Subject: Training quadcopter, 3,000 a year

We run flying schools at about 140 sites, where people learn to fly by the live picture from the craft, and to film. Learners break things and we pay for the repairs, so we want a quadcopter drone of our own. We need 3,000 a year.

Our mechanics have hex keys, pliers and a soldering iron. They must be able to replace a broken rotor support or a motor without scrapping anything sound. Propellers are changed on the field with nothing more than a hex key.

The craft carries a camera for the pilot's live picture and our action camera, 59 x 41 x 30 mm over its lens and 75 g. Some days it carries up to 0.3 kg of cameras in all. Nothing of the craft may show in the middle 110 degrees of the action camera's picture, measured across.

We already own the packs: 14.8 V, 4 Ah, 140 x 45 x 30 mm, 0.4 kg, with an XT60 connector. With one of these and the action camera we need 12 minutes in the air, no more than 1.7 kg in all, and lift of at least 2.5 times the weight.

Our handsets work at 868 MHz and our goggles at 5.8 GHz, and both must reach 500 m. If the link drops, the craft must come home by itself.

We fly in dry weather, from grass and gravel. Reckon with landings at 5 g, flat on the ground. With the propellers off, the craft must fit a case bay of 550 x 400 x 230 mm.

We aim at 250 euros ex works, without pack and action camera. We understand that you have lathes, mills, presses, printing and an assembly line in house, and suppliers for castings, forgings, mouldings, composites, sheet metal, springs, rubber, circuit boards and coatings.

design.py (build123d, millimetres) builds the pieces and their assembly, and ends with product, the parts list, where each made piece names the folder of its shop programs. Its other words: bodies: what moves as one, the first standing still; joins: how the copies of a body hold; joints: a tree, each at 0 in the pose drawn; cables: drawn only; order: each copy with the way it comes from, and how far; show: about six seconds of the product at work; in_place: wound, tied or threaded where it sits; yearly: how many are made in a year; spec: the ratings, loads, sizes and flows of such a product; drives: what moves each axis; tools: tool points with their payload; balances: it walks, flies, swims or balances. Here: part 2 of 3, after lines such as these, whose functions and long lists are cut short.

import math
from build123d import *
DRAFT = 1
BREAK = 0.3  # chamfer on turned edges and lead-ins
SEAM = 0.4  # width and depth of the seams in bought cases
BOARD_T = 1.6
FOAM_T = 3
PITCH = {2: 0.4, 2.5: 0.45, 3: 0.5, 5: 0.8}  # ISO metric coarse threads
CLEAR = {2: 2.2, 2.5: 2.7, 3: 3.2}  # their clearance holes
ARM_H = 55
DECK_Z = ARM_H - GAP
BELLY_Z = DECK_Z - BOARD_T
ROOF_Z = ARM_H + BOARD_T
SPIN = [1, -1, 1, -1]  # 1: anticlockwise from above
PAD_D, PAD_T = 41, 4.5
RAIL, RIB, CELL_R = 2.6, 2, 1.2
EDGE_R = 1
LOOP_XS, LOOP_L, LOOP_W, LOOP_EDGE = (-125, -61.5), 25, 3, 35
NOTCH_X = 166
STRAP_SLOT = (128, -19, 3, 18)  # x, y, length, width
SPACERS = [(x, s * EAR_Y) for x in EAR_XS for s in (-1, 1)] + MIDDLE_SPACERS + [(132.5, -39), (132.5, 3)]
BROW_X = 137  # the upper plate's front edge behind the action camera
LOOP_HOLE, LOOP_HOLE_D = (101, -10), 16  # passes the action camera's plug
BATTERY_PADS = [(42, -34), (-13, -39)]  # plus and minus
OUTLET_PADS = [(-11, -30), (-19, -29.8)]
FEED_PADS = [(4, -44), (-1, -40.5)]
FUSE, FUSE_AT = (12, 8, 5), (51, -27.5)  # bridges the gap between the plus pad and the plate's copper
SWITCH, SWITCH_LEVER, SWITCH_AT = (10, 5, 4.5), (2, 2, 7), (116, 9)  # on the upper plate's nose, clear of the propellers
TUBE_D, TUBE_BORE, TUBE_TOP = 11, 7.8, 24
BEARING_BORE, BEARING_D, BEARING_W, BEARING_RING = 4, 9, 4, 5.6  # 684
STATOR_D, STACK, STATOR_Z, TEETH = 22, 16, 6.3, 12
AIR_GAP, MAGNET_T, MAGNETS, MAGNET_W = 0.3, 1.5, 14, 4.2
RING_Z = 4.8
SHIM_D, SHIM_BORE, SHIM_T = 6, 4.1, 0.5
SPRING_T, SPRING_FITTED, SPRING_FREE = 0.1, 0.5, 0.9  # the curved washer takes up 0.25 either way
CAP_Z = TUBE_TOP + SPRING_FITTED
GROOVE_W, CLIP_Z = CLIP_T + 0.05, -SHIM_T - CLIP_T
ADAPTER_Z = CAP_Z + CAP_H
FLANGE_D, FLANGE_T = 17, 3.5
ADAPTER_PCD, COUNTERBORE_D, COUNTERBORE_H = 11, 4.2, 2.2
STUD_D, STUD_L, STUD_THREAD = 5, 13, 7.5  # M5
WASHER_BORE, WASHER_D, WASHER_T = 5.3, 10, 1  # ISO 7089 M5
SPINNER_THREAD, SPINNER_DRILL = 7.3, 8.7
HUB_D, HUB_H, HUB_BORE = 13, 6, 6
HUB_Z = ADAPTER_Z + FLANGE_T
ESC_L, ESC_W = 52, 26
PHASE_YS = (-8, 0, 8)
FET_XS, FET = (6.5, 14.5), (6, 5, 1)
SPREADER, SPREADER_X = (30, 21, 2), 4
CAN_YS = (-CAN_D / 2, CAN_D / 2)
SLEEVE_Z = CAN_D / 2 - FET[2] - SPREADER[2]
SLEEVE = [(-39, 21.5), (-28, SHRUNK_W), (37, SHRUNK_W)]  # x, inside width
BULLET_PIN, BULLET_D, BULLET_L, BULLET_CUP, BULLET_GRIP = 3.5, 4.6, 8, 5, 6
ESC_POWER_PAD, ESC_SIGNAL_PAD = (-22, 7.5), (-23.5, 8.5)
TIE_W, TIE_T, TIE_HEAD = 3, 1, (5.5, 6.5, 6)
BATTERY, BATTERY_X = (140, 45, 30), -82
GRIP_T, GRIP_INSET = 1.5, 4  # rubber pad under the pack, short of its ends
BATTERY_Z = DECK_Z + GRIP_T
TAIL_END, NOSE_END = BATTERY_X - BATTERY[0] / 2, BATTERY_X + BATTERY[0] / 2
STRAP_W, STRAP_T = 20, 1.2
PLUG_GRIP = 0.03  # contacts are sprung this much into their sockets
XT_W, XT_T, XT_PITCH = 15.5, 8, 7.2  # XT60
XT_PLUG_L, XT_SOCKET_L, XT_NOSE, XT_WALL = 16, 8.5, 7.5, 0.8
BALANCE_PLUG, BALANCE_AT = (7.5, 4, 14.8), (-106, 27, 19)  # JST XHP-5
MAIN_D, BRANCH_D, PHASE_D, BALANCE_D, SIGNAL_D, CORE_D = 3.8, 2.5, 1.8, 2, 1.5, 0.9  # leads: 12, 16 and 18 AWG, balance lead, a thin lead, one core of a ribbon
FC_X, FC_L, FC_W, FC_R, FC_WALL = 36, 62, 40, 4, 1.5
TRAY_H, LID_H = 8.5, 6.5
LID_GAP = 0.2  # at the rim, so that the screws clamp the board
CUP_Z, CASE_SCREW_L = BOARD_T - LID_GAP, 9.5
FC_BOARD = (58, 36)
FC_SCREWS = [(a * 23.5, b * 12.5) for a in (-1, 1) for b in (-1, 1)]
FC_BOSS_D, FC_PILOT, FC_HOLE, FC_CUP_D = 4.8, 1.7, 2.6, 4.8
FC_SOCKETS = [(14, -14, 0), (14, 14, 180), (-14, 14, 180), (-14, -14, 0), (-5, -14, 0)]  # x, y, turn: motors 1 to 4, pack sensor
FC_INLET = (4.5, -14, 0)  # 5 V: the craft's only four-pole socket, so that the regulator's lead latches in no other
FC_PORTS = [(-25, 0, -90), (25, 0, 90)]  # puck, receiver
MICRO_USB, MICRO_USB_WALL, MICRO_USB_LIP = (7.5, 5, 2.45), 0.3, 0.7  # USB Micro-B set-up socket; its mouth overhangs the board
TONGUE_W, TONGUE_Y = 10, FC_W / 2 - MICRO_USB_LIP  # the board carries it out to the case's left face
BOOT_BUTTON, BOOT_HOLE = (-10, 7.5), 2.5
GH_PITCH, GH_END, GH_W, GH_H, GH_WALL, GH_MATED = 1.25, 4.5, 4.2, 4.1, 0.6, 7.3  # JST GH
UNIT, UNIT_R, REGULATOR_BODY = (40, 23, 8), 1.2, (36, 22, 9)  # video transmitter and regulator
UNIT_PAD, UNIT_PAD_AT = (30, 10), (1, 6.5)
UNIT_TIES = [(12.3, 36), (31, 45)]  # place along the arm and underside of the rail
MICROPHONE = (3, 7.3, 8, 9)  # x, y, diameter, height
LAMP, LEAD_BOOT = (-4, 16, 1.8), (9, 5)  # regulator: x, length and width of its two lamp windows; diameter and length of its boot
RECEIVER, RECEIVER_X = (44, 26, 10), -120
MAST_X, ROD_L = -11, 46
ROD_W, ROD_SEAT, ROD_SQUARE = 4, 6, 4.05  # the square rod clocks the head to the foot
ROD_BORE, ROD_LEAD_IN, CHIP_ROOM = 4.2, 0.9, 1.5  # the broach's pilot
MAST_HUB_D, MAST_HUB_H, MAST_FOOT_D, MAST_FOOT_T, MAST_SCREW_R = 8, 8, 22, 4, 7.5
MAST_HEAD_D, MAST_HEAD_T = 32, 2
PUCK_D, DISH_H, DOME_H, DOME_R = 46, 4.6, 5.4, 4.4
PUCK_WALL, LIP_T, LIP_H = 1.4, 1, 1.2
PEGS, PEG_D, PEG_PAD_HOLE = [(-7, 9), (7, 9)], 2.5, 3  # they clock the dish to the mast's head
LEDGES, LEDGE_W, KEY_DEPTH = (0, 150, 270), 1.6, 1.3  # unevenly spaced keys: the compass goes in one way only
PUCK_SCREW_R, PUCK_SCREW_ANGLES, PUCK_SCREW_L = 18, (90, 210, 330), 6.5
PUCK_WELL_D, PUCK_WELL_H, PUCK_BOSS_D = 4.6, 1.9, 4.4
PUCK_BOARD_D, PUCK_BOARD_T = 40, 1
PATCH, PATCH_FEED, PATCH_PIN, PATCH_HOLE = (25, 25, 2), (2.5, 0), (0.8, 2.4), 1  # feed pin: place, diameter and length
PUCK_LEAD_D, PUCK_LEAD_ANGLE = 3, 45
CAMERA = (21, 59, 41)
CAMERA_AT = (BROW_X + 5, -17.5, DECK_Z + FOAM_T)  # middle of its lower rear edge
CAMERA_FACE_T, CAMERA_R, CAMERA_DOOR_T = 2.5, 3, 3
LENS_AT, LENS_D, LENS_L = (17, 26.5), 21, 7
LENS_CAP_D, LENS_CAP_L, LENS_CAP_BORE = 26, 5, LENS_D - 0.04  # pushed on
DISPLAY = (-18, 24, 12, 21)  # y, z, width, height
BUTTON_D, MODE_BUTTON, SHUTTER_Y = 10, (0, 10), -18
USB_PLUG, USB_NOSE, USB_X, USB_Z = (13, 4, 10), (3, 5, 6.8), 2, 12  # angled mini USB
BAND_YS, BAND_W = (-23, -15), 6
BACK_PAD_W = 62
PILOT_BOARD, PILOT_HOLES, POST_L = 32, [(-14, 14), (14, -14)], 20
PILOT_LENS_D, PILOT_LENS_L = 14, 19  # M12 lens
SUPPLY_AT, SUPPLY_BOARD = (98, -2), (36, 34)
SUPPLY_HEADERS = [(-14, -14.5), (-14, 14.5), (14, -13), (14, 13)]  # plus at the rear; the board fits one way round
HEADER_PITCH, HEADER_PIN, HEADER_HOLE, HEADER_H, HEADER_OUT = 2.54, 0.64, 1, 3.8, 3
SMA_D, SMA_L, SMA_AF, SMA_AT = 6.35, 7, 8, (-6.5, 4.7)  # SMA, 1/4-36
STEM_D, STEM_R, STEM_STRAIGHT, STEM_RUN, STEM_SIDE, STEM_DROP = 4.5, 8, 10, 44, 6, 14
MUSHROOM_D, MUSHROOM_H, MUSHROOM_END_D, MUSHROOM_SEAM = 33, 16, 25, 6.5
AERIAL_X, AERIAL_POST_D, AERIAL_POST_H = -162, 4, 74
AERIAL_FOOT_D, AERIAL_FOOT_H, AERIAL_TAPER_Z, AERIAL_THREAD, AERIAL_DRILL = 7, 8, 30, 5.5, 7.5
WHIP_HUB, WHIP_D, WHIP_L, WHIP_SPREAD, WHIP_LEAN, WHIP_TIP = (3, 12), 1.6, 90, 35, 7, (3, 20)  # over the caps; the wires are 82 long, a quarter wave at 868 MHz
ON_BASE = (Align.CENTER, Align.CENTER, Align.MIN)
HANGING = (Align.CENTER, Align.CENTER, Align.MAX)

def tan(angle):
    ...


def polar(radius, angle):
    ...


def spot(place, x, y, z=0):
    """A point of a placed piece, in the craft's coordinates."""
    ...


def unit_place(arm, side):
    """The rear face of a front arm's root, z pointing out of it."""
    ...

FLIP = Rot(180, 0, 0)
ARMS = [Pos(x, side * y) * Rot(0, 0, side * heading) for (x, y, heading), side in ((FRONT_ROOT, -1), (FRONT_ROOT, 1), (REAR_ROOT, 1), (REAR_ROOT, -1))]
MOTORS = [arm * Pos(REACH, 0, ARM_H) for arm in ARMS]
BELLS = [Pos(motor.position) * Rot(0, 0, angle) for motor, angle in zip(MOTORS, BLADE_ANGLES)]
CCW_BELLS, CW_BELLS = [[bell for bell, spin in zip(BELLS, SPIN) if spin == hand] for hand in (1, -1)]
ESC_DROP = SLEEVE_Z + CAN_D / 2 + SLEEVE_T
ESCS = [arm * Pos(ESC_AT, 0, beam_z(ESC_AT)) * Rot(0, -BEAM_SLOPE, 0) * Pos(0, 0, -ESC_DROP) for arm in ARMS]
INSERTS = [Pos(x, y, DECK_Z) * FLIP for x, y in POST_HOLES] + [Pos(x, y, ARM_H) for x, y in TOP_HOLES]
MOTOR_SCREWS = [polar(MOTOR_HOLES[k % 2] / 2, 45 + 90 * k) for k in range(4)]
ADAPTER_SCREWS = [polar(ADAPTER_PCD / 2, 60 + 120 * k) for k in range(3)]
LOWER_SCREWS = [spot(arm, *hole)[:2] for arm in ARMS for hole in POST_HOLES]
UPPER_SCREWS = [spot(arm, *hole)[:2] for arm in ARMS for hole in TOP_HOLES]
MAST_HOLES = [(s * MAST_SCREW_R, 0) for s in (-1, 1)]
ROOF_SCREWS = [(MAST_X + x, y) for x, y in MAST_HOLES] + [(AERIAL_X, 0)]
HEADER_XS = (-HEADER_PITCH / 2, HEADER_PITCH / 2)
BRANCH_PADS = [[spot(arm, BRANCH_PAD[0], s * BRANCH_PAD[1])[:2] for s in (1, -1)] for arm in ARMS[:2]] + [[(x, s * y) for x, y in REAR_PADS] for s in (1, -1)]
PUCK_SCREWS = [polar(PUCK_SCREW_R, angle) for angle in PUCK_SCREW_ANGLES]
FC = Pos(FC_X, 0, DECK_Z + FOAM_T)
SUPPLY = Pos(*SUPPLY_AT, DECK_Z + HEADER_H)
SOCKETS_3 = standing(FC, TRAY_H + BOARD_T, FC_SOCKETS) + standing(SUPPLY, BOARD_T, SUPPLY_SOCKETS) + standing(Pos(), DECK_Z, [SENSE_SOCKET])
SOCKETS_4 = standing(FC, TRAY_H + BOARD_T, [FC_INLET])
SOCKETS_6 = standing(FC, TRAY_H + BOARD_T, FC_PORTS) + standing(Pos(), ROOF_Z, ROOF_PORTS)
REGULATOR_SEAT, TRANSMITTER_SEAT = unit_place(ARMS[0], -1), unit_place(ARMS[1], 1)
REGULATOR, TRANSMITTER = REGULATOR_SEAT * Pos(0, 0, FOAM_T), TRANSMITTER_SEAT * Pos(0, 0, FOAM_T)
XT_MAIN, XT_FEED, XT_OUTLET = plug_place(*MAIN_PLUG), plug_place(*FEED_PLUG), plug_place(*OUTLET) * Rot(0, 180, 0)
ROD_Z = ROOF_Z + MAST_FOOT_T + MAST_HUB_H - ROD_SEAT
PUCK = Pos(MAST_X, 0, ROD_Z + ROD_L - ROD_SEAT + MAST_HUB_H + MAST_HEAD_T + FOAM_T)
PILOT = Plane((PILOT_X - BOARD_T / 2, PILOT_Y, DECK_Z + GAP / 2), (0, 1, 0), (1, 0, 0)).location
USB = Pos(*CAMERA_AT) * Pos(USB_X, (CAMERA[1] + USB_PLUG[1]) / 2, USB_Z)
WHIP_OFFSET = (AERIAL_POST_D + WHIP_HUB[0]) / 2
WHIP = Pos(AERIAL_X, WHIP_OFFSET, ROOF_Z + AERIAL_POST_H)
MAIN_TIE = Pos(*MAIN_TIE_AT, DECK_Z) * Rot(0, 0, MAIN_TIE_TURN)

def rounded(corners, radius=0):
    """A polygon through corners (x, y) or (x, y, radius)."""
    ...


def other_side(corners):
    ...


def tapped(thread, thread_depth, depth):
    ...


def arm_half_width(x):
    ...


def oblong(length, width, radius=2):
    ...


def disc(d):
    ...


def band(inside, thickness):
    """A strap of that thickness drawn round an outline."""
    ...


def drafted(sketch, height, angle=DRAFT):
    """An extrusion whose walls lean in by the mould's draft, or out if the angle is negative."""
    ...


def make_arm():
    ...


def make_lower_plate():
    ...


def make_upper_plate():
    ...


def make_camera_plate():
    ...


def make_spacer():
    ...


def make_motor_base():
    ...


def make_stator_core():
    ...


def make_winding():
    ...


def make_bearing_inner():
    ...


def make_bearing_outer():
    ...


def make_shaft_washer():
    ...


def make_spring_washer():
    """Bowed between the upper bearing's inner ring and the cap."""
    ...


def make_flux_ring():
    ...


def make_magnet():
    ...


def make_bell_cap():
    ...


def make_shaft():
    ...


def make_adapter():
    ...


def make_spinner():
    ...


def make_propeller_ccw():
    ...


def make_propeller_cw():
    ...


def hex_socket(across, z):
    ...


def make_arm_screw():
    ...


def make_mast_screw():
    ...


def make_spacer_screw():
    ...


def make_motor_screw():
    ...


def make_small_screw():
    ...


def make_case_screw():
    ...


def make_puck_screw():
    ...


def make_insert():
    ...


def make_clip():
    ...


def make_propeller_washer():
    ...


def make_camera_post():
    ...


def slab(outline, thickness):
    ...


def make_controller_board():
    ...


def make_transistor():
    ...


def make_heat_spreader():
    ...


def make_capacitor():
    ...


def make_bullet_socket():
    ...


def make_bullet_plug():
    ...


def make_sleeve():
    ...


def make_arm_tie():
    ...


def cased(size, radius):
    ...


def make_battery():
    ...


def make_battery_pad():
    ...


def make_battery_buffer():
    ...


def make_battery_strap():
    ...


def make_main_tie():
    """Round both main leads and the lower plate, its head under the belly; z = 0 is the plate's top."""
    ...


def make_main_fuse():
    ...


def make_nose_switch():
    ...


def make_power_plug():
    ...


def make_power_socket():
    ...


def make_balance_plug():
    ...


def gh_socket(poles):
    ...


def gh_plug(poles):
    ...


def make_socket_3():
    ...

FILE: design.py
def make_socket_4():
    return gh_socket(4)


def make_socket_6():
    return gh_socket(6)


def make_plug_3():
    return gh_plug(3)


def make_plug_4():
    return gh_plug(4)


def make_plug_6():
    return gh_plug(6)


def make_header():
    """Two pins on surface-mount feet, one to each side."""
    with BuildPart() as header:
        with Locations((0, 0, HEADER_H)):
            Box(2 * HEADER_PITCH, HEADER_PITCH, HEADER_PITCH, align=HANGING)
        with PolarLocations(HEADER_PITCH / 2, 2):
            Box(HEADER_PIN, HEADER_PIN, HEADER_H + HEADER_OUT, align=ON_BASE)
            Box(HEADER_PIN, HEADER_PITCH, HEADER_PIN, align=(Align.CENTER, Align.MIN, Align.MIN))
    return header.part


# Flight controller
def flight_outline():
    x, y = FC_BOARD[0] / 2, FC_BOARD[1] / 2
    half = [(x, -y, 2), (x, y, 2), (TONGUE_W / 2, y, 0.6), (TONGUE_W / 2, TONGUE_Y, 0.5)]
    return rounded(half + [(-a, b, r) for a, b, r in reversed(half)])


def make_flight_board():
    with BuildPart() as board:
        extrude(flight_outline(), BOARD_T)
        with Locations(FC_SCREWS):
            Hole(FC_HOLE / 2)
    return board.part


def make_setup_socket():
    """USB Micro-B, its mouth at y = 0."""
    width, depth, height = MICRO_USB
    with BuildPart() as socket:
        for wall, length, mode in ((0, depth, Mode.ADD), (MICRO_USB_WALL, depth - 1.2, Mode.SUBTRACT)):
            half = [(width / 2 - wall, wall), (width / 2 - wall, height - 1), (width / 2 - 1, height - wall)]
            extrude(Plane.XZ * rounded(half + [(-x, z) for x, z in reversed(half)], 0.3), length, mode=mode)
        extrude(Plane.XZ.offset(1) * Pos(0, 0.9) * oblong(5, 0.6, 0.1), depth - 2)  # the contacts' tongue
    return socket.part


def case_half(height, wall=0):
    """The tray (height below 0) or the lid from the parting, or with wall the room in it."""
    with BuildPart() as half:
        add(drafted(oblong(FC_L - 2 * wall, FC_W - 2 * wall, FC_R - wall), height - math.copysign(wall, height)))
        fillet(half.edges().group_by(Axis.Z)[0 if height < 0 else -1], 1.5 * FC_WALL - wall)
    return half.part


def make_flight_tray():
    floor = FC_WALL - TRAY_H
    with BuildPart() as tray:
        add(case_half(-TRAY_H))
        add(case_half(-TRAY_H, FC_WALL), mode=Mode.SUBTRACT)
        with Locations([(x, y, floor) for x, y in FC_SCREWS]):
            Cone(FC_BOSS_D / 2 - floor * tan(DRAFT), FC_BOSS_D / 2, -floor, align=ON_BASE)
            Cone(FC_PILOT / 2 + floor * tan(DRAFT) / 2, FC_PILOT / 2 - floor * tan(DRAFT) / 2, -floor, align=ON_BASE, mode=Mode.SUBTRACT)
    return tray.part


def lid_openings():
    """Screw wells and socket windows, which the cavity forms."""
    seat = CUP_Z + FC_WALL
    wells = [drafted(Pos(x, y, seat) * disc(FC_CUP_D), LID_H, -DRAFT) for x, y in FC_SCREWS]
    holes = [slab(Pos(x, y, CUP_Z) * disc(FC_HOLE), LID_H) for x, y in FC_SCREWS]
    windows = [drafted(Pos(x, y, LID_H - FC_WALL) * Rot(0, 0, turn) * oblong((poles - 1) * GH_PITCH + GH_END + 0.8, GH_W + 1.6, 0.5), LID_H, -DRAFT)
               for sockets, poles in ((FC_SOCKETS, 3), ([FC_INLET], 4), (FC_PORTS, 6)) for x, y, turn in sockets]
    return wells + holes + windows + [drafted(Pos(*BOOT_BUTTON, LID_H - FC_WALL) * disc(BOOT_HOLE), LID_H, -DRAFT)]


def lid_notch():
    """The opening for the set-up socket, which the core forms."""
    return drafted(Pos(0, FC_W / 2 - FC_WALL / 2) * oblong(TONGUE_W + 0.8, 3 * FC_WALL, 0.3), BOARD_T + MICRO_USB[2], 3 * DRAFT)


def lid_cups():
    return [drafted(Pos(x, y, CUP_Z) * disc(FC_CUP_D + 2), LID_H - CUP_Z - FC_WALL / 2, -DRAFT) for x, y in FC_SCREWS]


def make_flight_lid():
    with BuildPart() as lid:
        add(case_half(LID_H))
        add(case_half(LID_H, FC_WALL), mode=Mode.SUBTRACT)
        add(lid_cups())
        add([*lid_openings(), lid_notch()], mode=Mode.SUBTRACT)
    return lid.part


def make_regulator():
    (length, width, height), (x, lamp_l, lamp_w) = REGULATOR_BODY, LAMP
    with BuildPart() as unit:
        extrude(Plane.YZ * Pos((LEAD_BOOT[0] - width) / 2 + 0.5, height / 2) * disc(LEAD_BOOT[0] - 0.4), -length / 2 - LEAD_BOOT[1])
        fillet(unit.edges().sort_by(Axis.X)[0], 2)
        add(cased(REGULATOR_BODY, 2))
        for s in (-1, 1):
            extrude(Plane.XZ.offset(width / 2) * Pos(x, (height + s * (lamp_w + SEAM)) / 2) * oblong(lamp_l, lamp_w, 0.5), -SEAM, mode=Mode.SUBTRACT)
    return unit.part


def make_receiver():
    return cased(RECEIVER, 1.5)


# Foam pads
PADS = {"flight": (FC_L - 6, FC_W - 6), "receiver": (RECEIVER[0] - 4, RECEIVER[1] - 4), "unit": UNIT_PAD, "battery": (BATTERY[0] - 2 * GRIP_INSET, BATTERY[1] - 2),
        "camera": (CAMERA[0] + CAMERA_AT[0] - BROW_X, CAMERA[1]), "back": (BACK_PAD_W, CAMERA[2])}


def make_flight_pad():
    return slab(oblong(*PADS["flight"]), FOAM_T)


def make_receiver_pad():
    return slab(oblong(*PADS["receiver"]), FOAM_T)


def make_unit_pad():
    return slab(oblong(*PADS["unit"]), FOAM_T)


def make_camera_pad():
    return slab(oblong(*PADS["camera"]), FOAM_T)


def make_back_pad():
    return slab(oblong(*PADS["back"]), CAMERA_AT[0] - BROW_X)


def make_puck_pad():
    with BuildPart() as pad:
        extrude(disc(MAST_HEAD_D), FOAM_T)
        with Locations(PEGS):
            Hole(PEG_PAD_HOLE / 2)
    return pad.part


# Satellite puck and its mast
def mast_end(d, thickness):
    """A disc with a hub, whose square socket takes the rod."""
    hub, bore, top = MAST_HUB_D / 2, ROD_BORE / 2, thickness + MAST_HUB_H
    floor = top - ROD_SEAT - CHIP_ROOM
    with BuildPart() as end:
        revolve(Plane.XZ * rounded([(0, 0), (d / 2, 0), (d / 2, thickness - BREAK), (d / 2 - BREAK, thickness), (hub, thickness), (hub, top - BREAK), (hub - BREAK, top),
                                    (bore + ROD_LEAD_IN, top), (bore, top - ROD_LEAD_IN), (bore, floor), (0, floor)]))
        with Locations((0, 0, top)):
            Box(ROD_SQUARE, ROD_SQUARE, ROD_SEAT, align=HANGING, mode=Mode.SUBTRACT)
    return end.part


def make_mast_foot():
    with BuildPart() as foot:
        add(mast_end(MAST_FOOT_D, MAST_FOOT_T))
        with Locations(MAST_HOLES):
            Hole(2.5 / 2)
    return foot.part


def make_mast_head():
    with BuildPart() as head:
        add(mast_end(MAST_HEAD_D, MAST_HEAD_T))
        with Locations(other_side(PEGS)):
            Hole(PEG_D / 2)
    return head.part


def make_mast_rod():
    return slab(oblong(ROD_W, ROD_W, 0.2), ROD_L)


def dish_room():
    """The inside of the dish with the notch for the lead. Three ledges with their keys and the cups over the screws' heads are left standing."""
    r, cup = PUCK_D / 2 - PUCK_WALL - LIP_T - 0.1, PUCK_WELL_H + PUCK_WALL
    with BuildPart() as room:
        revolve(Plane.XZ * rounded([(0, PUCK_WALL), (r - 0.1, PUCK_WALL, 0.6), (r, DISH_H + LIP_H), (0, DISH_H + LIP_H)]))
        with Locations([Rot(0, 0, angle) * Pos(r, 0) for angle in LEDGES]):
            add(drafted(oblong(6, LEDGE_W + 0.3, 0.3), DISH_H), mode=Mode.SUBTRACT)
            add(drafted(Pos(0, 0, DISH_H) * oblong(2 * (r + KEY_DEPTH) - PUCK_BOARD_D, LEDGE_W, 0.7), PUCK_BOARD_T), mode=Mode.SUBTRACT)
        add([drafted(Pos(x, y) * disc(PUCK_WELL_D + 2 * PUCK_WALL), cup) for x, y in PUCK_SCREWS], mode=Mode.SUBTRACT)
        add(drafted(Rot(0, 0, PUCK_LEAD_ANGLE) * Pos(PUCK_D / 2 - 2, 0, PUCK_WALL) * oblong(8, PUCK_LEAD_D + 0.4, 0.3), DISH_H + LIP_H - PUCK_WALL, -3 * DRAFT))
    return room.part


def dish_body():
    r, lip = PUCK_D / 2, PUCK_D / 2 - PUCK_WALL - 0.1
    with BuildPart() as body:
        revolve(Plane.XZ * rounded([(0, 0), (r - 0.1, 0, 1.2), (r, DISH_H), (lip, DISH_H), (lip - 0.1, DISH_H + LIP_H), (0, DISH_H + LIP_H)]))
    return body.part


def make_puck_dish():
    with BuildPart() as dish:
        add(dish_body())
        add(dish_room(), mode=Mode.SUBTRACT)
        add([drafted(Pos(x, y) * disc(PEG_D), BREAK - FOAM_T - MAST_HEAD_T) for x, y in PEGS])
        add([drafted(Pos(x, y) * disc(PUCK_WELL_D), PUCK_WELL_H) for x, y in PUCK_SCREWS], mode=Mode.SUBTRACT)
        with Locations(PUCK_SCREWS):
            Hole(FC_HOLE / 2)
    return dish.part


def dome_body(wall=0):
    r, top = PUCK_D / 2 - wall, DOME_H - wall
    with BuildPart() as body:
        revolve(Plane.XZ * rounded([(0, 0), (r, 0), (r - top * tan(DRAFT), top, DOME_R - wall), (0, top)]))
    return body.part


def make_puck_dome():
    end, ceiling = PUCK_WELL_H + PUCK_WALL - DISH_H, DOME_H - 0.7 * PUCK_WALL
    with BuildPart() as dome:
        add(dome_body())
        add(dome_body(PUCK_WALL), mode=Mode.SUBTRACT)
        with Locations([(x, y, end) for x, y in PUCK_SCREWS]):
            add(drafted(disc(PUCK_BOSS_D), ceiling - end, -DRAFT))
            add(drafted(disc(FC_PILOT + 0.1), ceiling - end), mode=Mode.SUBTRACT)
    return dome.part


def puck_outline():
    """Seen from the side that faces down: notches for the dish's keys and the dome's bosses."""
    with BuildSketch() as outline:
        Circle(PUCK_BOARD_D / 2)
        for angles, depth, width in ((LEDGES, KEY_DEPTH + 0.3, LEDGE_W + 0.2), (PUCK_SCREW_ANGLES, PUCK_BOARD_D / 2 - PUCK_SCREW_R + PUCK_BOSS_D / 2 + 0.4, PUCK_BOSS_D + 0.8)):
            with Locations([Rot(0, 0, -angle) * Pos(PUCK_BOARD_D / 2, 0) for angle in angles]):
                SlotOverall(2 * depth, width, mode=Mode.SUBTRACT)
    return outline.sketch


def make_puck_board():
    with BuildPart() as board:
        extrude(puck_outline(), PUCK_BOARD_T)
        with Locations(PATCH_FEED):
            Hole(PATCH_HOLE / 2)
    return board.part


def make_patch_antenna():
    with BuildPart() as patch:
        extrude(oblong(*PATCH[:2]), PATCH[2])
        with Locations(PATCH_FEED):
            Cylinder(PATCH_PIN[0] / 2, PATCH_PIN[1], align=HANGING)
    return patch.part


# Cameras and video
def camera_section(x, inset=0):
    return Pos(x, 0, CAMERA[2] / 2) * (Plane.YZ * oblong(CAMERA[1] - 2 * inset, CAMERA[2] - 2 * inset, CAMERA_R - inset))


def camera_fittings():
    """Lens barrel, display and mode button, which stand in the front cover."""
    return [Pos(CAMERA[0] - CAMERA_FACE_T, y, z) * (Plane.YZ * outline) for (y, z), outline in ((LENS_AT, disc(LENS_D)), (DISPLAY[:2], oblong(*DISPLAY[2:], 1)), (MODE_BUTTON, disc(BUTTON_D)))]


def usb_nose(less=0):
    x, y, z = USB_NOSE
    with BuildPart() as nose:
        with Locations((x, -(USB_PLUG[1] + y) / 2, USB_PLUG[2] / 2)):
            Box(x - less, y, z - less)
    return nose.part


def make_action_camera():
    with BuildPart() as camera:
        extrude(camera_section(0), CAMERA[0] - CAMERA_FACE_T)
        extrude(camera_section(CAMERA_DOOR_T) - camera_section(CAMERA_DOOR_T, SEAM), SEAM, mode=Mode.SUBTRACT)  # the back cover's seam
        for fitting, proud in zip(camera_fittings(), (LENS_L, -0.6, -0.3)):
            extrude(fitting, CAMERA_FACE_T + proud)
        extrude(Pos(CAMERA[0] / 2 - 1, SHUTTER_Y, CAMERA[2]) * disc(BUTTON_D), 0.8)
        add(Pos(*CAMERA_AT).inverse() * USB * usb_nose(PLUG_GRIP), mode=Mode.SUBTRACT)
    return camera.part


def make_camera_plug():
    with BuildPart() as plug:
        add(cased(USB_PLUG, 1))
        add(usb_nose())
    return plug.part


def make_camera_front():
    with BuildPart() as front:
        extrude(camera_section(CAMERA[0]), -CAMERA_FACE_T)
        fillet(front.edges().group_by(Axis.X)[-1], 0.8)
        for fitting in camera_fittings():
            extrude(fitting, CAMERA_FACE_T, mode=Mode.SUBTRACT)
    return front.part


def make_lens_cap():
    with BuildPart() as cap:
        extrude(Plane.YZ.offset(1.5) * disc(LENS_CAP_D), -LENS_CAP_L)
        fillet(cap.edges().sort_by(Axis.X)[-1], 1)
        extrude(Plane.YZ.offset(1.5) * disc(LENS_D), -BREAK, mode=Mode.SUBTRACT)  # the glass lies behind the rim
        extrude(Plane.YZ * disc(LENS_CAP_BORE), -LENS_CAP_L, mode=Mode.SUBTRACT)
    return cap.part


def make_camera_strap():
    slot, face, top = STRAP_SLOT[0] + STRAP_SLOT[2] / 2, CAMERA_AT[0] + CAMERA[0], CAMERA_AT[2] + CAMERA[2]
    with BuildPart() as strap:
        extrude(Plane.XZ * band(rounded([(slot, BELLY_Z), (NOTCH_X, BELLY_Z), (NOTCH_X, DECK_Z), (face, top, 0.8), (BROW_X, top), (slot, DECK_Z)]), STRAP_T), BAND_W / 2, both=True)
    return strap.part


def make_pilot_camera():
    with BuildPart() as camera:
        Cylinder(PILOT_LENS_D / 2, PILOT_LENS_L, align=ON_BASE)
        chamfer(camera.edges().sort_by(Axis.Z)[-1], 1)
        with Locations((0, 0, PILOT_LENS_L)):
            Cone(2, 5, 1.5, align=HANGING, mode=Mode.SUBTRACT)
        extrude(oblong(PILOT_LENS_D + 3, PILOT_LENS_D + 3, 1), 5)  # lens holder
        extrude(oblong(PILOT_BOARD, PILOT_BOARD, 1), -BOARD_T)
        with Locations(PILOT_HOLES):
            Hole(CLEAR[2] / 2)
    return camera.part


def make_video_supply():
    with BuildPart() as board:
        extrude(oblong(*SUPPLY_BOARD), BOARD_T)
        with Locations([(x + pin, y) for x, y in SUPPLY_HEADERS for pin in HEADER_XS]):
            Hole(HEADER_HOLE / 2)
    return board.part


def make_transmitter():
    x, y, d, height = MICROPHONE
    with BuildPart() as unit:
        extrude(Pos(x, y, UNIT[2] / 2) * disc(d), UNIT[2] / 2 + height)
        fillet(unit.edges().sort_by(Axis.Z)[-1], 2.5)
        add(cased(UNIT, UNIT_R))
        extrude(Pos(UNIT[0] / 2 - 2, *SMA_AT) * (Plane.YZ * disc(SMA_D)), SMA_L + 2)
    return unit.part


def unit_tie(x, under):
    """A zip tie round the transmitter and the arm's rail, whose underside is at height under; in the arm's coordinates."""
    unit, outer = unit_place(Pos(), 1) * Pos(0, 0, FOAM_T), arm_half_width(x - TIE_W / 2)
    inner = arm_half_width(x + TIE_W / 2) - RAIL - 0.2
    with BuildPart() as bundle:
        add(unit * cased(UNIT, UNIT_R))
        with Locations((x, 0)):
            Box(TIE_W, 2 * ARM_H, ARM_H, align=ON_BASE, mode=Mode.INTERSECT)
    low, high = bundle.part.bounding_box().min, bundle.part.bounding_box().max
    loop = [(inner, ARM_H, 0.1), (outer, ARM_H, EDGE_R), (high.Y, high.Z, UNIT_R), (high.Y - UNIT[1] * tan(DRAFT) + 0.05, low.Z, UNIT_R), (low.Y, low.Z, UNIT_R), (inner, under, 0.1)]
    with BuildPart() as tie:
        with Locations((x, high.Y + TIE_HEAD[1] / 2, high.Z - TIE_HEAD[2] / 2)):
            Box(*TIE_HEAD)
            fillet(tie.edges(), 0.8)
            Box(TIE_W + 0.4, TIE_HEAD[1], 3 * TIE_T, mode=Mode.SUBTRACT)  # the pawl's slot
        extrude(Plane.YZ.offset(x) * band(rounded(loop), TIE_T), TIE_W / 2, both=True)
    return tie.part


def make_inner_tie():
    return unit_tie(*UNIT_TIES[0])


def make_outer_tie():
    return unit_tie(*UNIT_TIES[1])


def make_video_antenna():
    """From the SMA's end face along x; the stem is bent aside and turns toward -z, so that the head stays above the belly."""
    r, head = MUSHROOM_D / 2, Pos(STEM_RUN, STEM_SIDE, -STEM_DROP)
    with BuildPart() as antenna:
        with BuildLine() as stem:
            FilletPolyline((0, 0, 0), (STEM_STRAIGHT, 0, 0), (STEM_RUN, STEM_SIDE, 0), spot(head, 0, 0, -2), radius=STEM_R)
        sweep(Plane.YZ * disc(STEM_D), stem.line)
        extrude(Plane.YZ * hex_socket(SMA_AF, -5), 9)
        extrude(Plane.YZ * disc(SMA_D), -5, mode=Mode.SUBTRACT)
        seam = [(r, -MUSHROOM_SEAM), (r - SEAM, -MUSHROOM_SEAM), (r - SEAM, -MUSHROOM_SEAM - SEAM), (r, -MUSHROOM_SEAM - SEAM)]
        crown = rounded([(0, 1), (4, 1), (4, -1), (r, -3, 3), *seam, (MUSHROOM_END_D / 2, -MUSHROOM_H, 2), (0, -MUSHROOM_H)])
        revolve(head * (Plane.XZ * crown), Axis(head.position, (0, 0, 1)))
    return antenna.part


def make_aerial_post():
    foot, r = AERIAL_FOOT_D / 2, AERIAL_POST_D / 2
    with BuildPart() as post:
        revolve(Plane.XZ * rounded([(0, 0), (foot, 0), (foot, AERIAL_FOOT_H), (r, AERIAL_TAPER_Z), (r, AERIAL_POST_H), (0, AERIAL_POST_H)]))
        chamfer(post.edges().sort_by(Axis.Z)[-1], BREAK)
        revolve(tapped(2.5, AERIAL_THREAD, AERIAL_DRILL), mode=Mode.SUBTRACT)
    return post.part


def make_aerial():
    with BuildPart() as aerial:
        Cylinder(WHIP_HUB[0] / 2, WHIP_HUB[1], align=HANGING)
        Cylinder(WHIP_HUB[0] / 2, 2, align=ON_BASE)
        for s in (-1, 1):
            with Locations(Pos(0, 0, 1) * Rot(0, -WHIP_LEAN, 0) * Rot(s * WHIP_SPREAD, 0, 0)):
                Cylinder(WHIP_D / 2, WHIP_L, align=ON_BASE)
                with Locations((0, 0, WHIP_L)):
                    Cylinder(WHIP_TIP[0] / 2, WHIP_TIP[1], align=HANGING)
    return aerial.part


def make_aerial_tie():
    post, hub = AERIAL_POST_D / 2, WHIP_HUB[0] / 2
    lean = math.degrees(math.asin((post - hub) / WHIP_OFFSET))
    with BuildSketch() as bundle:
        Circle(post)
        with Locations((0, WHIP_OFFSET)):
            Circle(hub)
        (a, b), (c, d) = polar(post, lean), polar(hub, lean)
        Polygon((a, b), (c, d + WHIP_OFFSET), (-c, d + WHIP_OFFSET), (-a, b), align=None)
    with BuildPart() as tie:
        with Locations((post + TIE_HEAD[1] / 2, 0)):
            Box(TIE_HEAD[1], TIE_HEAD[2], TIE_HEAD[0])
            fillet(tie.edges(), 0.8)
            Box(TIE_HEAD[1], 3 * TIE_T, TIE_W + 0.4, mode=Mode.SUBTRACT)  # the pawl's slot
        extrude(band(bundle.sketch, TIE_T), TIE_W / 2, both=True)
    return tie.part


if __name__ == "__main__":
    arm, insert, arm_screw, spacer, spacer_screw, motor_screw, small_screw = make_arm(), make_insert(), make_arm_screw(), make_spacer(), make_spacer_screw(), make_motor_screw(), make_small_screw()
    base, core, winding, inner, outer = make_motor_base(), make_stator_core(), make_winding(), make_bearing_inner(), make_bearing_outer()
    cap, flux_ring, magnet, shaft, shaft_washer, clip, spring_washer = make_bell_cap(), make_flux_ring(), make_magnet(), make_shaft(), make_shaft_washer(), make_clip(), make_spring_washer()
    adapter, ccw, cw, washer, spinner = make_adapter(), make_propeller_ccw(), make_propeller_cw(), make_propeller_washer(), make_spinner()
    controller, transistor, spreader, capacitor, sleeve, arm_tie = make_controller_board(), make_transistor(), make_heat_spreader(), make_capacitor(), make_sleeve(), make_arm_tie()
    bullet_socket, bullet_plug, power_plug, power_socket, header, puck_screw = make_bullet_socket(), make_bullet_plug(), make_power_plug(), make_power_socket(), make_header(), make_puck_screw()
    socket_3, socket_6, plug_3, plug_6 = make_socket_3(), make_socket_6(), make_plug_3(), make_plug_6()
    case_screw, mast_screw, unit_pad, camera_post, camera_strap = make_case_screw(), make_mast_screw(), make_unit_pad(), make_camera_post(), make_camera_strap()
    assembly = Compound(children=[
        Pos(0, 0, BELLY_Z) * make_lower_plate(),  # Lower plate-1
        Pos(0, 0, ARM_H) * make_upper_plate(),  # Upper plate-1
        *[place * arm for place in ARMS],  # Arm
        *[place * seat * insert for place in ARMS for seat in INSERTS],  # Insert
        *[Pos(x, y, BELLY_Z) * FLIP * arm_screw for x, y in LOWER_SCREWS],  # Arm screw
        *[Pos(x, y, ROOF_Z) * arm_screw for x, y in UPPER_SCREWS],  # Arm screw
        *[Pos(x, y, DECK_Z) * spacer for x, y in SPACERS],  # Spacer
        *[Pos(x, y, BELLY_Z) * FLIP * spacer_screw for x, y in SPACERS],  # Spacer screw
        *[Pos(x, y, ROOF_Z) * spacer_screw for x, y in SPACERS],  # Spacer screw
        *[place * base for place in MOTORS],  # Motor base
        *[place * Pos(x, y, -PAD_T) * FLIP * motor_screw for place in MOTORS for x, y in MOTOR_SCREWS],  # Motor screw
        *[place * Pos(0, 0, STATOR_Z) * core for place in MOTORS],  # Stator core
        *[place * Pos(0, 0, STATOR_Z) * winding for place in MOTORS],  # Winding
        *[place * Pos(0, 0, z) * outer for place in MOTORS for z in (0, TUBE_TOP - BEARING_W)],  # Bearing outer
        *[place * Pos(0, 0, z) * inner for place in BELLS for z in (0, TUBE_TOP - BEARING_W)],  # Bearing inner
        *[place * shaft for place in BELLS],  # Shaft
        *[place * Pos(0, 0, -SHIM_T) * shaft_washer for place in BELLS],  # Shaft washer
        *[place * Pos(0, 0, TUBE_TOP) * spring_washer for place in BELLS],  # Spring washer
        *[place * Pos(0, 0, CLIP_Z) * clip for place in BELLS],  # Clip
        *[place * Pos(0, 0, CAP_Z) * cap for place in BELLS],  # Bell cap
        *[place * Pos(0, 0, RING_Z) * flux_ring for place in BELLS],  # Flux ring
        *[place * Pos(0, 0, STATOR_Z) * Rot(0, 0, k * 360 / MAGNETS) * magnet for place in BELLS for k in range(MAGNETS)],  # Magnet
        *[place * Pos(0, 0, ADAPTER_Z) * adapter for place in CCW_BELLS],  # Adapter RH
        *[place * Pos(0, 0, ADAPTER_Z) * adapter for place in CW_BELLS],  # Adapter LH
        *[place * Pos(x, y, HUB_Z - COUNTERBORE_H) * small_screw for place in BELLS for x, y in ADAPTER_SCREWS],  # Adapter screw
        *[place * Pos(0, 0, HUB_Z + HUB_H / 2) * ccw for place in CCW_BELLS],  # Propeller CCW
        *[place * Pos(0, 0, HUB_Z + HUB_H / 2) * cw for place in CW_BELLS],  # Propeller CW
        *[place * Pos(0, 0, HUB_Z + HUB_H) * washer for place in BELLS],  # Propeller washer
        *[place * Pos(0, 0, HUB_Z + HUB_H + WASHER_T) * spinner for place in CCW_BELLS],  # Spinner nut RH
        *[place * Pos(0, 0, HUB_Z + HUB_H + WASHER_T) * spinner for place in CW_BELLS],  # Spinner nut LH
        *[place * controller for place in ESCS],  # Controller board
        *[place * Pos(x, y) * FLIP * transistor for place in ESCS for y in PHASE_YS for x in FET_XS],  # Transistor
        *[place * Pos(SPREADER_X, 0, -FET[2]) * FLIP * spreader for place in ESCS],  # Heat spreader

        *[place * Pos(-ESC_L / 2, y, SLEEVE_Z) * capacitor for place in ESCS for y in CAN_YS],  # Capacitor
        *[place * Pos(ESC_L / 2, y) * bullet_socket for place in ESCS for y in PHASE_YS],  # Bullet socket
        *[place * Pos(ESC_L / 2 + BULLET_L, y) * bullet_plug for place in ESCS for y in PHASE_YS],  # Bullet plug
        *[place * Pos(0, 0, SLEEVE_Z) * sleeve for place in ESCS],  # Sleeve
        *[place * Pos(0, 0, ESC_DROP) * Rot(0, 0, turn) * arm_tie for place, turn in zip(ESCS, (0, 0, 0, 180))],  # Arm tie
        Pos(BATTERY_X, 0, DECK_Z) * make_battery_pad(),  # Battery pad-1
        Pos(0, 0, DECK_Z) * make_battery_buffer(),  # Battery buffer-1
        Pos(BATTERY_X, 0, BATTERY_Z) * make_battery(),  # Battery-1
        Pos(LOOP_XS[0], 0) * make_battery_strap(),  # Battery strap-1
        *[place * power_plug for place in (XT_MAIN, XT_FEED)],  # Power plug
        *[place * power_socket for place in (XT_MAIN, XT_FEED, XT_OUTLET)],  # Power socket
        MAIN_TIE * make_main_tie(),  # Main tie-1
        Pos(*BALANCE_AT) * make_balance_plug(),  # Balance plug-1
        Pos(FC_X, 0, DECK_Z) * make_flight_pad(),  # Flight pad-1
        FC * Pos(0, 0, TRAY_H) * make_flight_tray(),  # Flight tray-1
        FC * Pos(0, 0, TRAY_H) * make_flight_board(),  # Flight board-1
        FC * Pos(0, FC_W / 2, TRAY_H + BOARD_T) * make_setup_socket(),  # Set-up socket-1
        FC * Pos(0, 0, TRAY_H + LID_GAP) * make_flight_lid(),  # Flight lid-1
        *[FC * Pos(x, y, TRAY_H + BOARD_T + FC_WALL) * case_screw for x, y in FC_SCREWS],  # Case screw
        *[place * socket_3 for place in SOCKETS_3],  # Small socket
        *[place * plug_3 for place in SOCKETS_3],  # Small plug
        *[place * make_socket_4() for place in SOCKETS_4],  # Inlet socket
        *[place * make_plug_4() for place in SOCKETS_4],  # Inlet plug
        *[place * socket_6 for place in SOCKETS_6],  # Wide socket
        *[place * plug_6 for place in SOCKETS_6],  # Wide plug
        Pos(RECEIVER_X, 0, ROOF_Z) * make_receiver_pad(),  # Receiver pad-1
        Pos(RECEIVER_X, 0, ROOF_Z + FOAM_T) * make_receiver(),  # Receiver-1
        Pos(AERIAL_X, 0, ROOF_Z) * make_aerial_post(),  # Aerial post-1
        WHIP * make_aerial(),  # Aerial-1
        Pos(AERIAL_X, 0, ROOF_Z + AERIAL_POST_H - WHIP_HUB[1] / 2) * make_aerial_tie(),  # Aerial tie-1
        *[Pos(x, y, ARM_H) * FLIP * mast_screw for x, y in ROOF_SCREWS],  # Mast screw
        Pos(MAST_X, 0, ROOF_Z) * make_mast_foot(),  # Mast foot-1
        Pos(MAST_X, 0, ROD_Z) * make_mast_rod(),  # Mast rod-1
        PUCK * Pos(0, 0, -FOAM_T) * FLIP * make_mast_head(),  # Mast head-1
        PUCK * Pos(0, 0, -FOAM_T) * make_puck_pad(),  # Puck pad-1
        PUCK * make_puck_dish(),  # Puck dish-1
        PUCK * Pos(0, 0, DISH_H + PUCK_BOARD_T) * FLIP * make_puck_board(),  # Puck board-1
        PUCK * Pos(0, 0, DISH_H + PUCK_BOARD_T) * make_patch_antenna(),  # Patch antenna-1
        PUCK * Pos(0, 0, DISH_H) * make_puck_dome(),  # Puck dome-1
        *[PUCK * Pos(x, y, PUCK_WELL_H) * FLIP * puck_screw for x, y in PUCK_SCREWS],  # Puck screw
        *[seat * Pos(UNIT_PAD_AT[0], up * UNIT_PAD_AT[1]) * unit_pad for seat, up in ((REGULATOR_SEAT, 1), (TRANSMITTER_SEAT, -1))],  # Unit pad
        REGULATOR * make_regulator(),  # Regulator-1
        TRANSMITTER * make_transmitter(),  # Video transmitter-1
        ARMS[1] * make_inner_tie(),  # Inner tie-1
        ARMS[1] * make_outer_tie(),  # Outer tie-1
        TRANSMITTER * Pos(UNIT[0] / 2 + SMA_L, *SMA_AT) * Rot(90 + DRAFT, 0, 0) * make_video_antenna(),  # Video antenna-1
        *[SUPPLY * Pos(x, y, -HEADER_H) * header for x, y in SUPPLY_HEADERS],  # Header
        SUPPLY * make_video_supply(),  # Video supply-1
        Pos(*FUSE_AT, DECK_Z) * make_main_fuse(),  # Main fuse-1
        Pos(*SWITCH_AT, ROOF_Z) * make_nose_switch(),  # Nose switch-1
        Pos(BROW_X + PADS["camera"][0] / 2, CAMERA_AT[1], DECK_Z) * make_camera_pad(),  # Camera pad-1
        Pos(BROW_X, CAMERA_AT[1] - (BACK_PAD_W - CAMERA[1]) / 2, CAMERA_AT[2] + CAMERA[2] / 2) * Plane.YZ.location * make_back_pad(),  # Back pad-1
        Pos(*CAMERA_AT) * make_action_camera(),  # Action camera-1
        Pos(*CAMERA_AT) * make_camera_front(),  # Camera front-1
        Pos(*CAMERA_AT) * Pos(CAMERA[0] + LENS_L, *LENS_AT) * make_lens_cap(),  # Lens protector-1
        USB * make_camera_plug(),  # Camera plug-1
        *[Pos(0, y) * camera_strap for y in BAND_YS],  # Camera strap
        PILOT * make_camera_plate(),  # Camera plate-1
        *[PILOT * Pos(x, y, -POST_L) * camera_post for x, y in PILOT_HOLES],  # Camera post
        PILOT * Pos(0, 0, -POST_L) * make_pilot_camera(),  # Pilot camera-1
        *[PILOT * Pos(x, y, BOARD_T) * small_screw for x, y in PILOT_HOLES],  # Camera screw
        *[PILOT * Pos(x, y, -POST_L - BOARD_T) * FLIP * small_screw for x, y in PILOT_HOLES],  # Camera screw
    ])


UP, DOWN, AHEAD, BEHIND = [0, 0, 1], [0, 0, -1], [1, 0, 0], [-1, 0, 0]


def way(place, *direction):
    return tuple(Vector(spot(place, *direction)) - place.position)


def some(piece, first, last):
    return [f"{piece}-{k}" for k in range(first, last + 1)]


def share(piece, each, drive, skip=0):
    """The copies of a piece that belong to drive 1 to 4."""
    return some(piece, skip + each * (drive - 1) + 1, skip + each * drive)


def handed(piece, drive, hands=("RH", "LH")):
    """A drive's copy of a piece that comes in two hands."""
    return f"{piece} {hands[SPIN[drive - 1] < 0]}-{(drive + 1) // 2}"


def propeller(drive):
    return handed("Propeller", drive, ("CCW", "CW"))


def put(copies, side, travel=40):
    return {"put": [copies] if isinstance(copies, str) else copies, "from": side, "travel": travel}


def thread(d, start, end, male=False, pitch=None):
    return {"male": male, "d": d, "pitch": pitch or PITCH[d], "from": start, "to": end}


def made(folder, material, finish, *threads):
    return {"folder": folder, "material": material, "finish": finish, **({"threads": threads} if threads else {})}


def bought(name, material, finish, grams, **more):
    return {"bought": name, "material": material, "finish": finish, "grams": grams, **more}


def rotor_body(n):
    return [f"{piece}-{n}" for piece in ("Shaft", "Clip", "Shaft washer", "Spring washer", "Bell cap", "Flux ring", "Propeller washer")] + [
        propeller(n), handed("Adapter", n), handed("Spinner nut", n),
        *share("Bearing inner", 2, n), *share("Magnet", MAGNETS, n), *share("Adapter screw", 3, n)]


def drive_joins(n):
    board = f"Controller board-{n}"
    return [
        *[[f"Arm-{n}", insert, "overmould"] for insert in share("Insert", 6, n)],
        *[[bearing, f"Motor base-{n}", "press"] for bearing in share("Bearing outer", 2, n)],  # a light press with retaining compound
        [f"Stator core-{n}", f"Motor base-{n}", "glue"], [f"Shaft-{n}", f"Bell cap-{n}", "press"],
        [f"Bell cap-{n}", f"Flux ring-{n}", "press"],  # pressed and bonded
        *[[magnet, f"Flux ring-{n}", "glue"] for magnet in share("Magnet", MAGNETS, n)],
        *[[part, board, "solder"] for part in (*share("Transistor", 6, n), *share("Bullet socket", 3, n), *share("Capacitor", 2, n))],
        *[[f"Heat spreader-{n}", transistor, "glue"] for transistor in share("Transistor", 6, n)],
        *[[plug, socket, "press"] for plug, socket in zip(share("Bullet plug", 3, n), share("Bullet socket", 3, n))],
        [f"Sleeve-{n}", board, "press"],  # slid on loose and shrunk by heat
        [f"Arm tie-{n}", f"Arm-{n}", "tie"], [f"Arm tie-{n}", f"Sleeve-{n}", "tie"]]


def drive_order(n):
    """Bell, motor, speed controller and arm of one drive, each built aside."""
    bell, esc = BELLS[n - 1], ESCS[n - 1]
    lower, upper = zip(share("Bearing outer", 2, n), share("Bearing inner", 2, n))
    return [
        # The finished bell is balanced to G6.3 with compound inside its spigot, which is not drawn
        {"group": f"bell {n}", "steps": [
            {"put": [f"Bell cap-{n}"]}, put(f"Shaft-{n}", UP), put(f"Flux ring-{n}", DOWN),
            put(share("Magnet", MAGNETS, n), DOWN), put(f"Spring washer-{n}", DOWN)]},
        {"group": f"motor {n}", "steps": [
            {"put": [f"Motor base-{n}"]}, put(lower, DOWN), put(upper, UP), put([f"Stator core-{n}", f"Winding-{n}"], UP), put(f"@bell {n}", UP),
            put(f"Shaft washer-{n}", DOWN), put(f"Clip-{n}", way(bell, *BEHIND)), put(handed("Adapter", n), UP), put(share("Adapter screw", 3, n), UP)]},
        {"group": f"speed controller {n}", "steps": [
            {"put": [f"Controller board-{n}"]}, put(share("Transistor", 6, n) + share("Bullet socket", 3, n), way(esc, *DOWN)),
            *[put(can, way(esc, *UP)) for can in share("Capacitor", 2, n)], put(f"Heat spreader-{n}", way(esc, *DOWN)), put(f"Sleeve-{n}", way(esc, *BEHIND), 80)]},
        {"group": f"arm {n}", "steps": [
            {"put": share("Insert", 6, n)}, put(f"Arm-{n}", UP), put(f"@motor {n}", UP), put(share("Motor screw", 4, n), DOWN, 60),
            put(f"@speed controller {n}", DOWN, 60), {"put": [f"Arm tie-{n}"], "in_place": "tied"},
            {"put": share("Bullet plug", 3, n), "path": [way(esc, 10, 0, 0), [0, 0, -60]]}]}]


def lead(d, colour, *corners):
    """A lead on the frame from corner to corner, each bend as wide as the runs beside it allow."""
    points = [Vector(c) for c in corners]
    runs = [b - a for a, b in zip(points, points[1:])]
    turns = [0, *[tan(a.get_angle(b) / 2) for a, b in zip(runs, runs[1:])], 0]
    room = [0.94 * run.length / (a + b) for run, a, b in zip(runs, turns, turns[1:])]
    through = [(points[0], runs[0])]
    for k in range(1, len(runs)):
        reach = min(room[k - 1], room[k]) * turns[k]
        through += [(points[k] - runs[k - 1].normalized() * reach, runs[k - 1]), (points[k] + runs[k].normalized() * reach, runs[k])]
    through.append((points[-1], runs[-1]))
    return {"d": d, "finish": f"{colour} silicone", "through": [["frame", tuple(point), tuple(run.normalized())] for point, run in through]}


def on(place, *corners):
    return [spot(place, *corner) for corner in corners]


def over(socket, z, poles=0):
    """The last run of a signal lead: from height z straight down into its plug, so many poles from the middle."""
    x, y, top = spot(socket, poles * GH_PITCH, 0, GH_MATED)
    return [(x, y, z), (x, y, top)]


def arm_leads(arm, esc, socket, loop, pads, spin):
    """One drive's three phases, which dive through the lattice (or one loops round the side at x = loop), its supply pair and its signal lead."""
    bullet = ESC_L / 2 + BULLET_L + BULLET_GRIP
    first = [(loop + 9, -5, 57.5), (loop + 2, -22, 57.5), (loop, -22, 42.5), (loop - 3, -8, 42.5)] if loop else [(149.8, -9.6, 59.5), (148.6, -9.6, 42.9)]
    second = [(167.6, 0, 59.2), (164, 0, 57.5), (146.3, -3.3, 57.5)]
    third = [(167.6, 2, 59.2), (164, 2.2, 57.5), (146.3, 2.4, 57.5), (133.5, 4.5, 43)]
    straight = [[*second, (133.5, -2.4, 43)], third]
    crossed = [third, [*second, (140, -3.3, 42), (132, 7, 40)]]  # two phases change places under the arm: the motor turns clockwise
    phases = [[(167.6, -2, 59.2), (163.2, -2, 57.5), *first], *(straight if spin > 0 else crossed)]
    for corners, y in zip(phases, PHASE_YS):
        yield lead(PHASE_D, "black", *on(arm, *corners), spot(esc, bullet, y))
    (x, y), r = ESC_POWER_PAD, BRANCH_D / 2
    for s, colour, pad in zip((1, -1), ("#58181a", "black"), pads):
        inside = [(-4, s * 4.5, 30)] if pad[0] > FC_X else [(-12, s * 2, 33 + 2 * s)]  # the rear pairs turn forward, past the battery's nose
        yield lead(BRANCH_D, colour, *on(esc, (x, s * (y + 1.4), -r), (SLEEVE[0][0] - 4, s * (y + 1.4), -r)), *on(arm, (20, s * 4, 40.5), *inside), (*pad, DECK_Z + r))
    (x, y), z = ESC_SIGNAL_PAD, BOARD_T + SIGNAL_D / 2
    yield lead(SIGNAL_D, "black", *on(esc, (x, y, z), (SLEEVE[0][0] - 7, y + 0.3, z)), *on(arm, (25, 0, 43.5), (-16, 0, 43.5)), *over(socket, 45))


def pole(plug, s, *xs):
    """Points along the lead of an XT60's plus (s = -1) or minus pin."""
    return [spot(plug, x, s * XT_PITCH / 2) for x in xs]


RIBBON_Z = ROOF_Z + GH_MATED + 5
SIX_CORES = [k - 2.5 for k in range(6)]
THREE_CORES = ((-1, "#58181a"), (0, "black"), (1, "dark grey"))  # plus, ground, signal
RECEIVER_Z = ROOF_Z + FOAM_T + RECEIVER[2] / 2
USB_END = spot(USB, -USB_PLUG[0] / 2, 0, USB_PLUG[2] / 2)
CABLES = [
    *[cable for drive in zip(ARMS, ESCS, SOCKETS_3, (139, None, None, 147), BRANCH_PADS, SPIN) for cable in arm_leads(*drive)],
    # battery to its plug, and its balance lead
    lead(MAIN_D, "red", (TAIL_END, 14, 25), (-166.5, 7, 25), (-162, -19, 25), *pole(XT_MAIN, -1, -17, -XT_SOCKET_L)),
    lead(MAIN_D, "black", (TAIL_END, 14, 34), (-166.5, 7, 34), (-162, -19.5, 33), *pole(XT_MAIN, 1, -16, -XT_SOCKET_L)),
    lead(BALANCE_D, "#8a1c22", (TAIL_END, -8, 21), (-161, -10, 19.5), (-155, -23.7, 19.2), (-87, -23.7, 19.2), (-87, -23.7, 53.5), (-87, -15, 52.5),
         (-87, 15, 52.5), (-87, 26, 53.5), (-87, 25, 26), (BALANCE_AT[0] + BALANCE_PLUG[0] / 2, BALANCE_AT[1] - 1, 26)),
    # main lead, between the rear right posts to the lower plate
    lead(MAIN_D, "red", *pole(XT_MAIN, -1, XT_PLUG_L, 42), (-62, -45, 41), *on(ARMS[3], (14, -7, 26), (-11, 3, 25)), (20, -35.5, 22), (*BATTERY_PADS[0], DECK_Z + MAIN_D / 2)),
    lead(MAIN_D, "black", *pole(XT_MAIN, 1, XT_PLUG_L, 21), (-92, -36.5, 50), (-62, -40, 36), *on(ARMS[3], (11, -5.1, 20.5)), (*BATTERY_PADS[1], DECK_Z + MAIN_D / 2)),
    # accessory outlet
    lead(BRANCH_D, "red", *pole(XT_OUTLET, -1, -XT_SOCKET_L), (-94, -25.6, 42.5), (-72, -30, 46), (-52, -28, 29), (-24, -28.9, 28.5), (*OUTLET_PADS[0], DECK_Z + BRANCH_D / 2)),
    lead(BRANCH_D, "black", *pole(XT_OUTLET, 1, -XT_SOCKET_L), (-94, -25.6, 35.5), (-72, -28, 34), (-50, -27, 21), (-32, -28, 20), (*OUTLET_PADS[1], DECK_Z + BRANCH_D / 2)),
    # lower plate to the regulator, and its 5 V to the flight controller
    lead(SIGNAL_D, "red", *pole(XT_FEED, -1, -XT_SOCKET_L, -13), (*FEED_PADS[0], DECK_Z + SIGNAL_D / 2)),
    lead(SIGNAL_D, "black", *pole(XT_FEED, 1, -XT_SOCKET_L, -16), (*FEED_PADS[1], DECK_Z + SIGNAL_D / 2)),
    *[lead(SIGNAL_D, colour, *pole(XT_FEED, s, XT_PLUG_L, 22), *on(REGULATOR, (-32, s - 6, 4), (-REGULATOR_BODY[0] / 2 - LEAD_BOOT[1], s - 6, 4))) for s, colour in ((-1, "red"), (1, "black"))],
    *[lead(CORE_D, colour, *on(REGULATOR, (-REGULATOR_BODY[0] / 2, 7 - k, 4), (-32, 7 - k, 4)), *over(SOCKETS_4[0], 49 - k, k - 0.5)) for k, colour in THREE_CORES],
    # pack voltage and current from the lower plate to the flight controller
    *[lead(CORE_D, colour, *over(SOCKETS_3[8], 51.5 - k, k)[::-1], *over(SOCKETS_3[4], 51.5 - k, k)) for k, colour in THREE_CORES],
    # aerial to receiver, receiver to the upper plate's tracks, and from these to the flight controller
    lead(SIGNAL_D, "black", spot(WHIP, 0, 0, -WHIP_HUB[1]), (AERIAL_X, WHIP_OFFSET, RECEIVER_Z), (RECEIVER_X - RECEIVER[0] / 2, WHIP_OFFSET, RECEIVER_Z)),
    *[lead(CORE_D, "black", *[(x, k * GH_PITCH, z) for x, z in ((RECEIVER_X + RECEIVER[0] / 2, RECEIVER_Z), (-90, RECEIVER_Z), (-81, RIBBON_Z))], *over(SOCKETS_6[2], RIBBON_Z, k)) for k in SIX_CORES[1:5]],
    *[lead(CORE_D, "black", *over(SOCKETS_6[3], RIBBON_Z, k)[::-1], *over(SOCKETS_6[1], RIBBON_Z, k)) for k in SIX_CORES],
    # puck to the flight controller
    lead(PUCK_LEAD_D, "black", *on(PUCK * Rot(0, 0, PUCK_LEAD_ANGLE), (PUCK_BOARD_D / 2 - 3, 0, 3), (42, 0, 3.4), (36, -5, -22)), *over(SOCKETS_6[0], 72)),
    # video supply to pilot camera, action camera (its slack stands over the upper plate) and transmitter
    *[lead(CORE_D, colour, *on(PILOT, (2 * k, 0, -POST_L - BOARD_T), (2 * k, 0, -POST_L - 8)), *over(SOCKETS_3[5], 38 - 2 * k, k)) for k, colour in THREE_CORES],
    lead(PUCK_LEAD_D, "black", USB_END, (124, USB_END[1], USB_END[2]), (122, -12, 44), (124, -29, 77), (97, -31, 101), (86, -27, 82), (*LOOP_HOLE, ROOF_Z + 3), *over(SOCKETS_3[6], 42)),
    *[lead(CORE_D, colour, *on(TRANSMITTER, (-UNIT[0] / 2, 3 + k, 4), (-42, 3 + k, 4)), *over(SOCKETS_3[7], 38 - k, k)) for k, colour in THREE_CORES],
]

RED, ALLOY, NYLON = "#b3162e anodised aluminium", "aluminium 6061-T6", "PA6-GF30"
STATOR = "frameless brushless outrunner motor set 2216, 900 KV, 14.8 V 20 A: wound stator and rotor magnets"
ACTION_CAMERA = "action camera 59 x 41 x 30 with its own cell and lens protector"
STUD_M5 = thread(STUD_D, [0, 0, FLANGE_T + STUD_L], [0, 0, FLANGE_T + STUD_L - STUD_THREAD], True)
NUT_M5 = thread(STUD_D, [0, 0, 0], [0, 0, SPINNER_THREAD])
FC_CONNECTORS = some("Small socket", 1, 5) + some("Wide socket", 1, 2) + ["Inlet socket-1", "Set-up socket-1"]
product = {
    "name": "Spider-frame camera quadcopter",
    "yearly": 3000,
    "pieces": {
        "Lower plate": made("lower_plate", "FR4", "#23251f plastic"),
        "Upper plate": made("upper_plate", "FR4", "#23251f plastic"),
        "Camera plate": made("camera_plate", "FR4", "#23251f plastic"),
        "Arm": made("arm", NYLON, "black plastic"),
        "Spacer": made("spacer", ALLOY, RED),
        "Motor base": made("motor_base", ALLOY, RED),
        "Bell cap": made("bell_cap", ALLOY, RED),
        "Flux ring": made("flux_ring", "mild steel S235", "#4b4d57 nickel"),
        "Shaft": made("shaft", "stainless steel 420", "stainless steel"),
        "Adapter RH": made("adapter_rh", "aluminium 7075-T6", "black anodised aluminium", STUD_M5),
        "Adapter LH": made("adapter_lh", "aluminium 7075-T6", "black anodised aluminium", {**STUD_M5, "left": True}),
        "Spinner nut RH": made("spinner_rh", ALLOY, "aluminium", NUT_M5),
        "Spinner nut LH": made("spinner_lh", ALLOY, "aluminium", {**NUT_M5, "left": True}),
        "Propeller CCW": made("propeller_ccw", NYLON, "black plastic"),
        "Propeller CW": made("propeller_cw", NYLON, "black plastic"),
        "Controller board": made("controller_board", "FR4", "green plastic"),
        "Heat spreader": made("heat_spreader", "aluminium 1050-H14", "aluminium"),
        "Flight board": made("flight_board", "FR4", "green plastic"),
        "Flight tray": made("flight_tray", "ASA", "dark grey plastic"),
        "Flight lid": made("flight_lid", "ASA", "dark grey plastic"),
        "Puck board": made("puck_board", "FR4", "green plastic"),
        "Puck dish": made("puck_dish", "ASA", "dark grey plastic"),
        "Puck dome": made("puck_dome", "ASA", "light grey plastic"),
        "Mast foot": made("mast_foot", ALLOY, "aluminium"),
        "Mast head": made("mast_head", ALLOY, "aluminium"),
        "Aerial post": made("aerial_post", ALLOY, "aluminium"),
        "Video supply": made("video_supply", "FR4", "green plastic"),
        "Flight pad": made("flight_pad", "foam", "dark grey foam"),
        "Receiver pad": made("receiver_pad", "foam", "dark grey foam"),
        "Unit pad": made("unit_pad", "foam", "dark grey foam"),
        "Puck pad": made("puck_pad", "foam", "grey foam"),
        "Battery pad": made("battery_pad", "rubber CR", "black rubber"),
        "Battery buffer": made("battery_buffer", "foam", "dark grey foam"),
        "Camera pad": made("camera_pad", "foam", "grey foam"),
        "Back pad": made("back_pad", "foam", "grey foam"),
        "Insert": {"bought": "INSERT M2.5x4"},
        "Arm screw": {"bought": "ISO4762 M2.5x5", "finish": "blackened steel"},
        "Mast screw": {"bought": "ISO4762 M2.5x5", "finish": "blackened steel"},
        "Spacer screw": {"bought": "ISO4762 M3x8", "finish": "blackened steel"},
        "Motor screw": {"bought": "ISO4762 M3x8", "finish": "blackened steel"},
        "Adapter screw": {"bought": "ISO4762 M2x6", "finish": "blackened steel"},
        "Camera screw": {"bought": "ISO4762 M2x6", "finish": "blackened steel"},
        "Case screw": {"bought": "TAPPING 2.2x9.5"},
        "Puck screw": {"bought": "TAPPING 2.2x6.5"},
        "Clip": {"bought": "DIN6799 3.2"},
        "Propeller washer": {"bought": "ISO7089 M5"},
        # One 684 bearing is its two rings; the balls are left out
        "Bearing outer": {"bought": "BEARING 684"},
        "Bearing inner": {"bought": "BEARING 684"},
        "Shaft washer": bought("brass shim washer 4 x 6 x 0.5", "brass", "brass", 0.07),
        "Spring washer": bought(f"curved spring washer 4 x 6 x 0.1, free height {SPRING_FREE}, 3 N at {SPRING_FITTED}", "spring steel", "steel", 0.01),
        "Stator core": bought(STATOR, "silicon steel, epoxy coated", "#2f6b4a paint", 18),
        "Winding": bought(STATOR, "enamelled copper", "copper", 13),
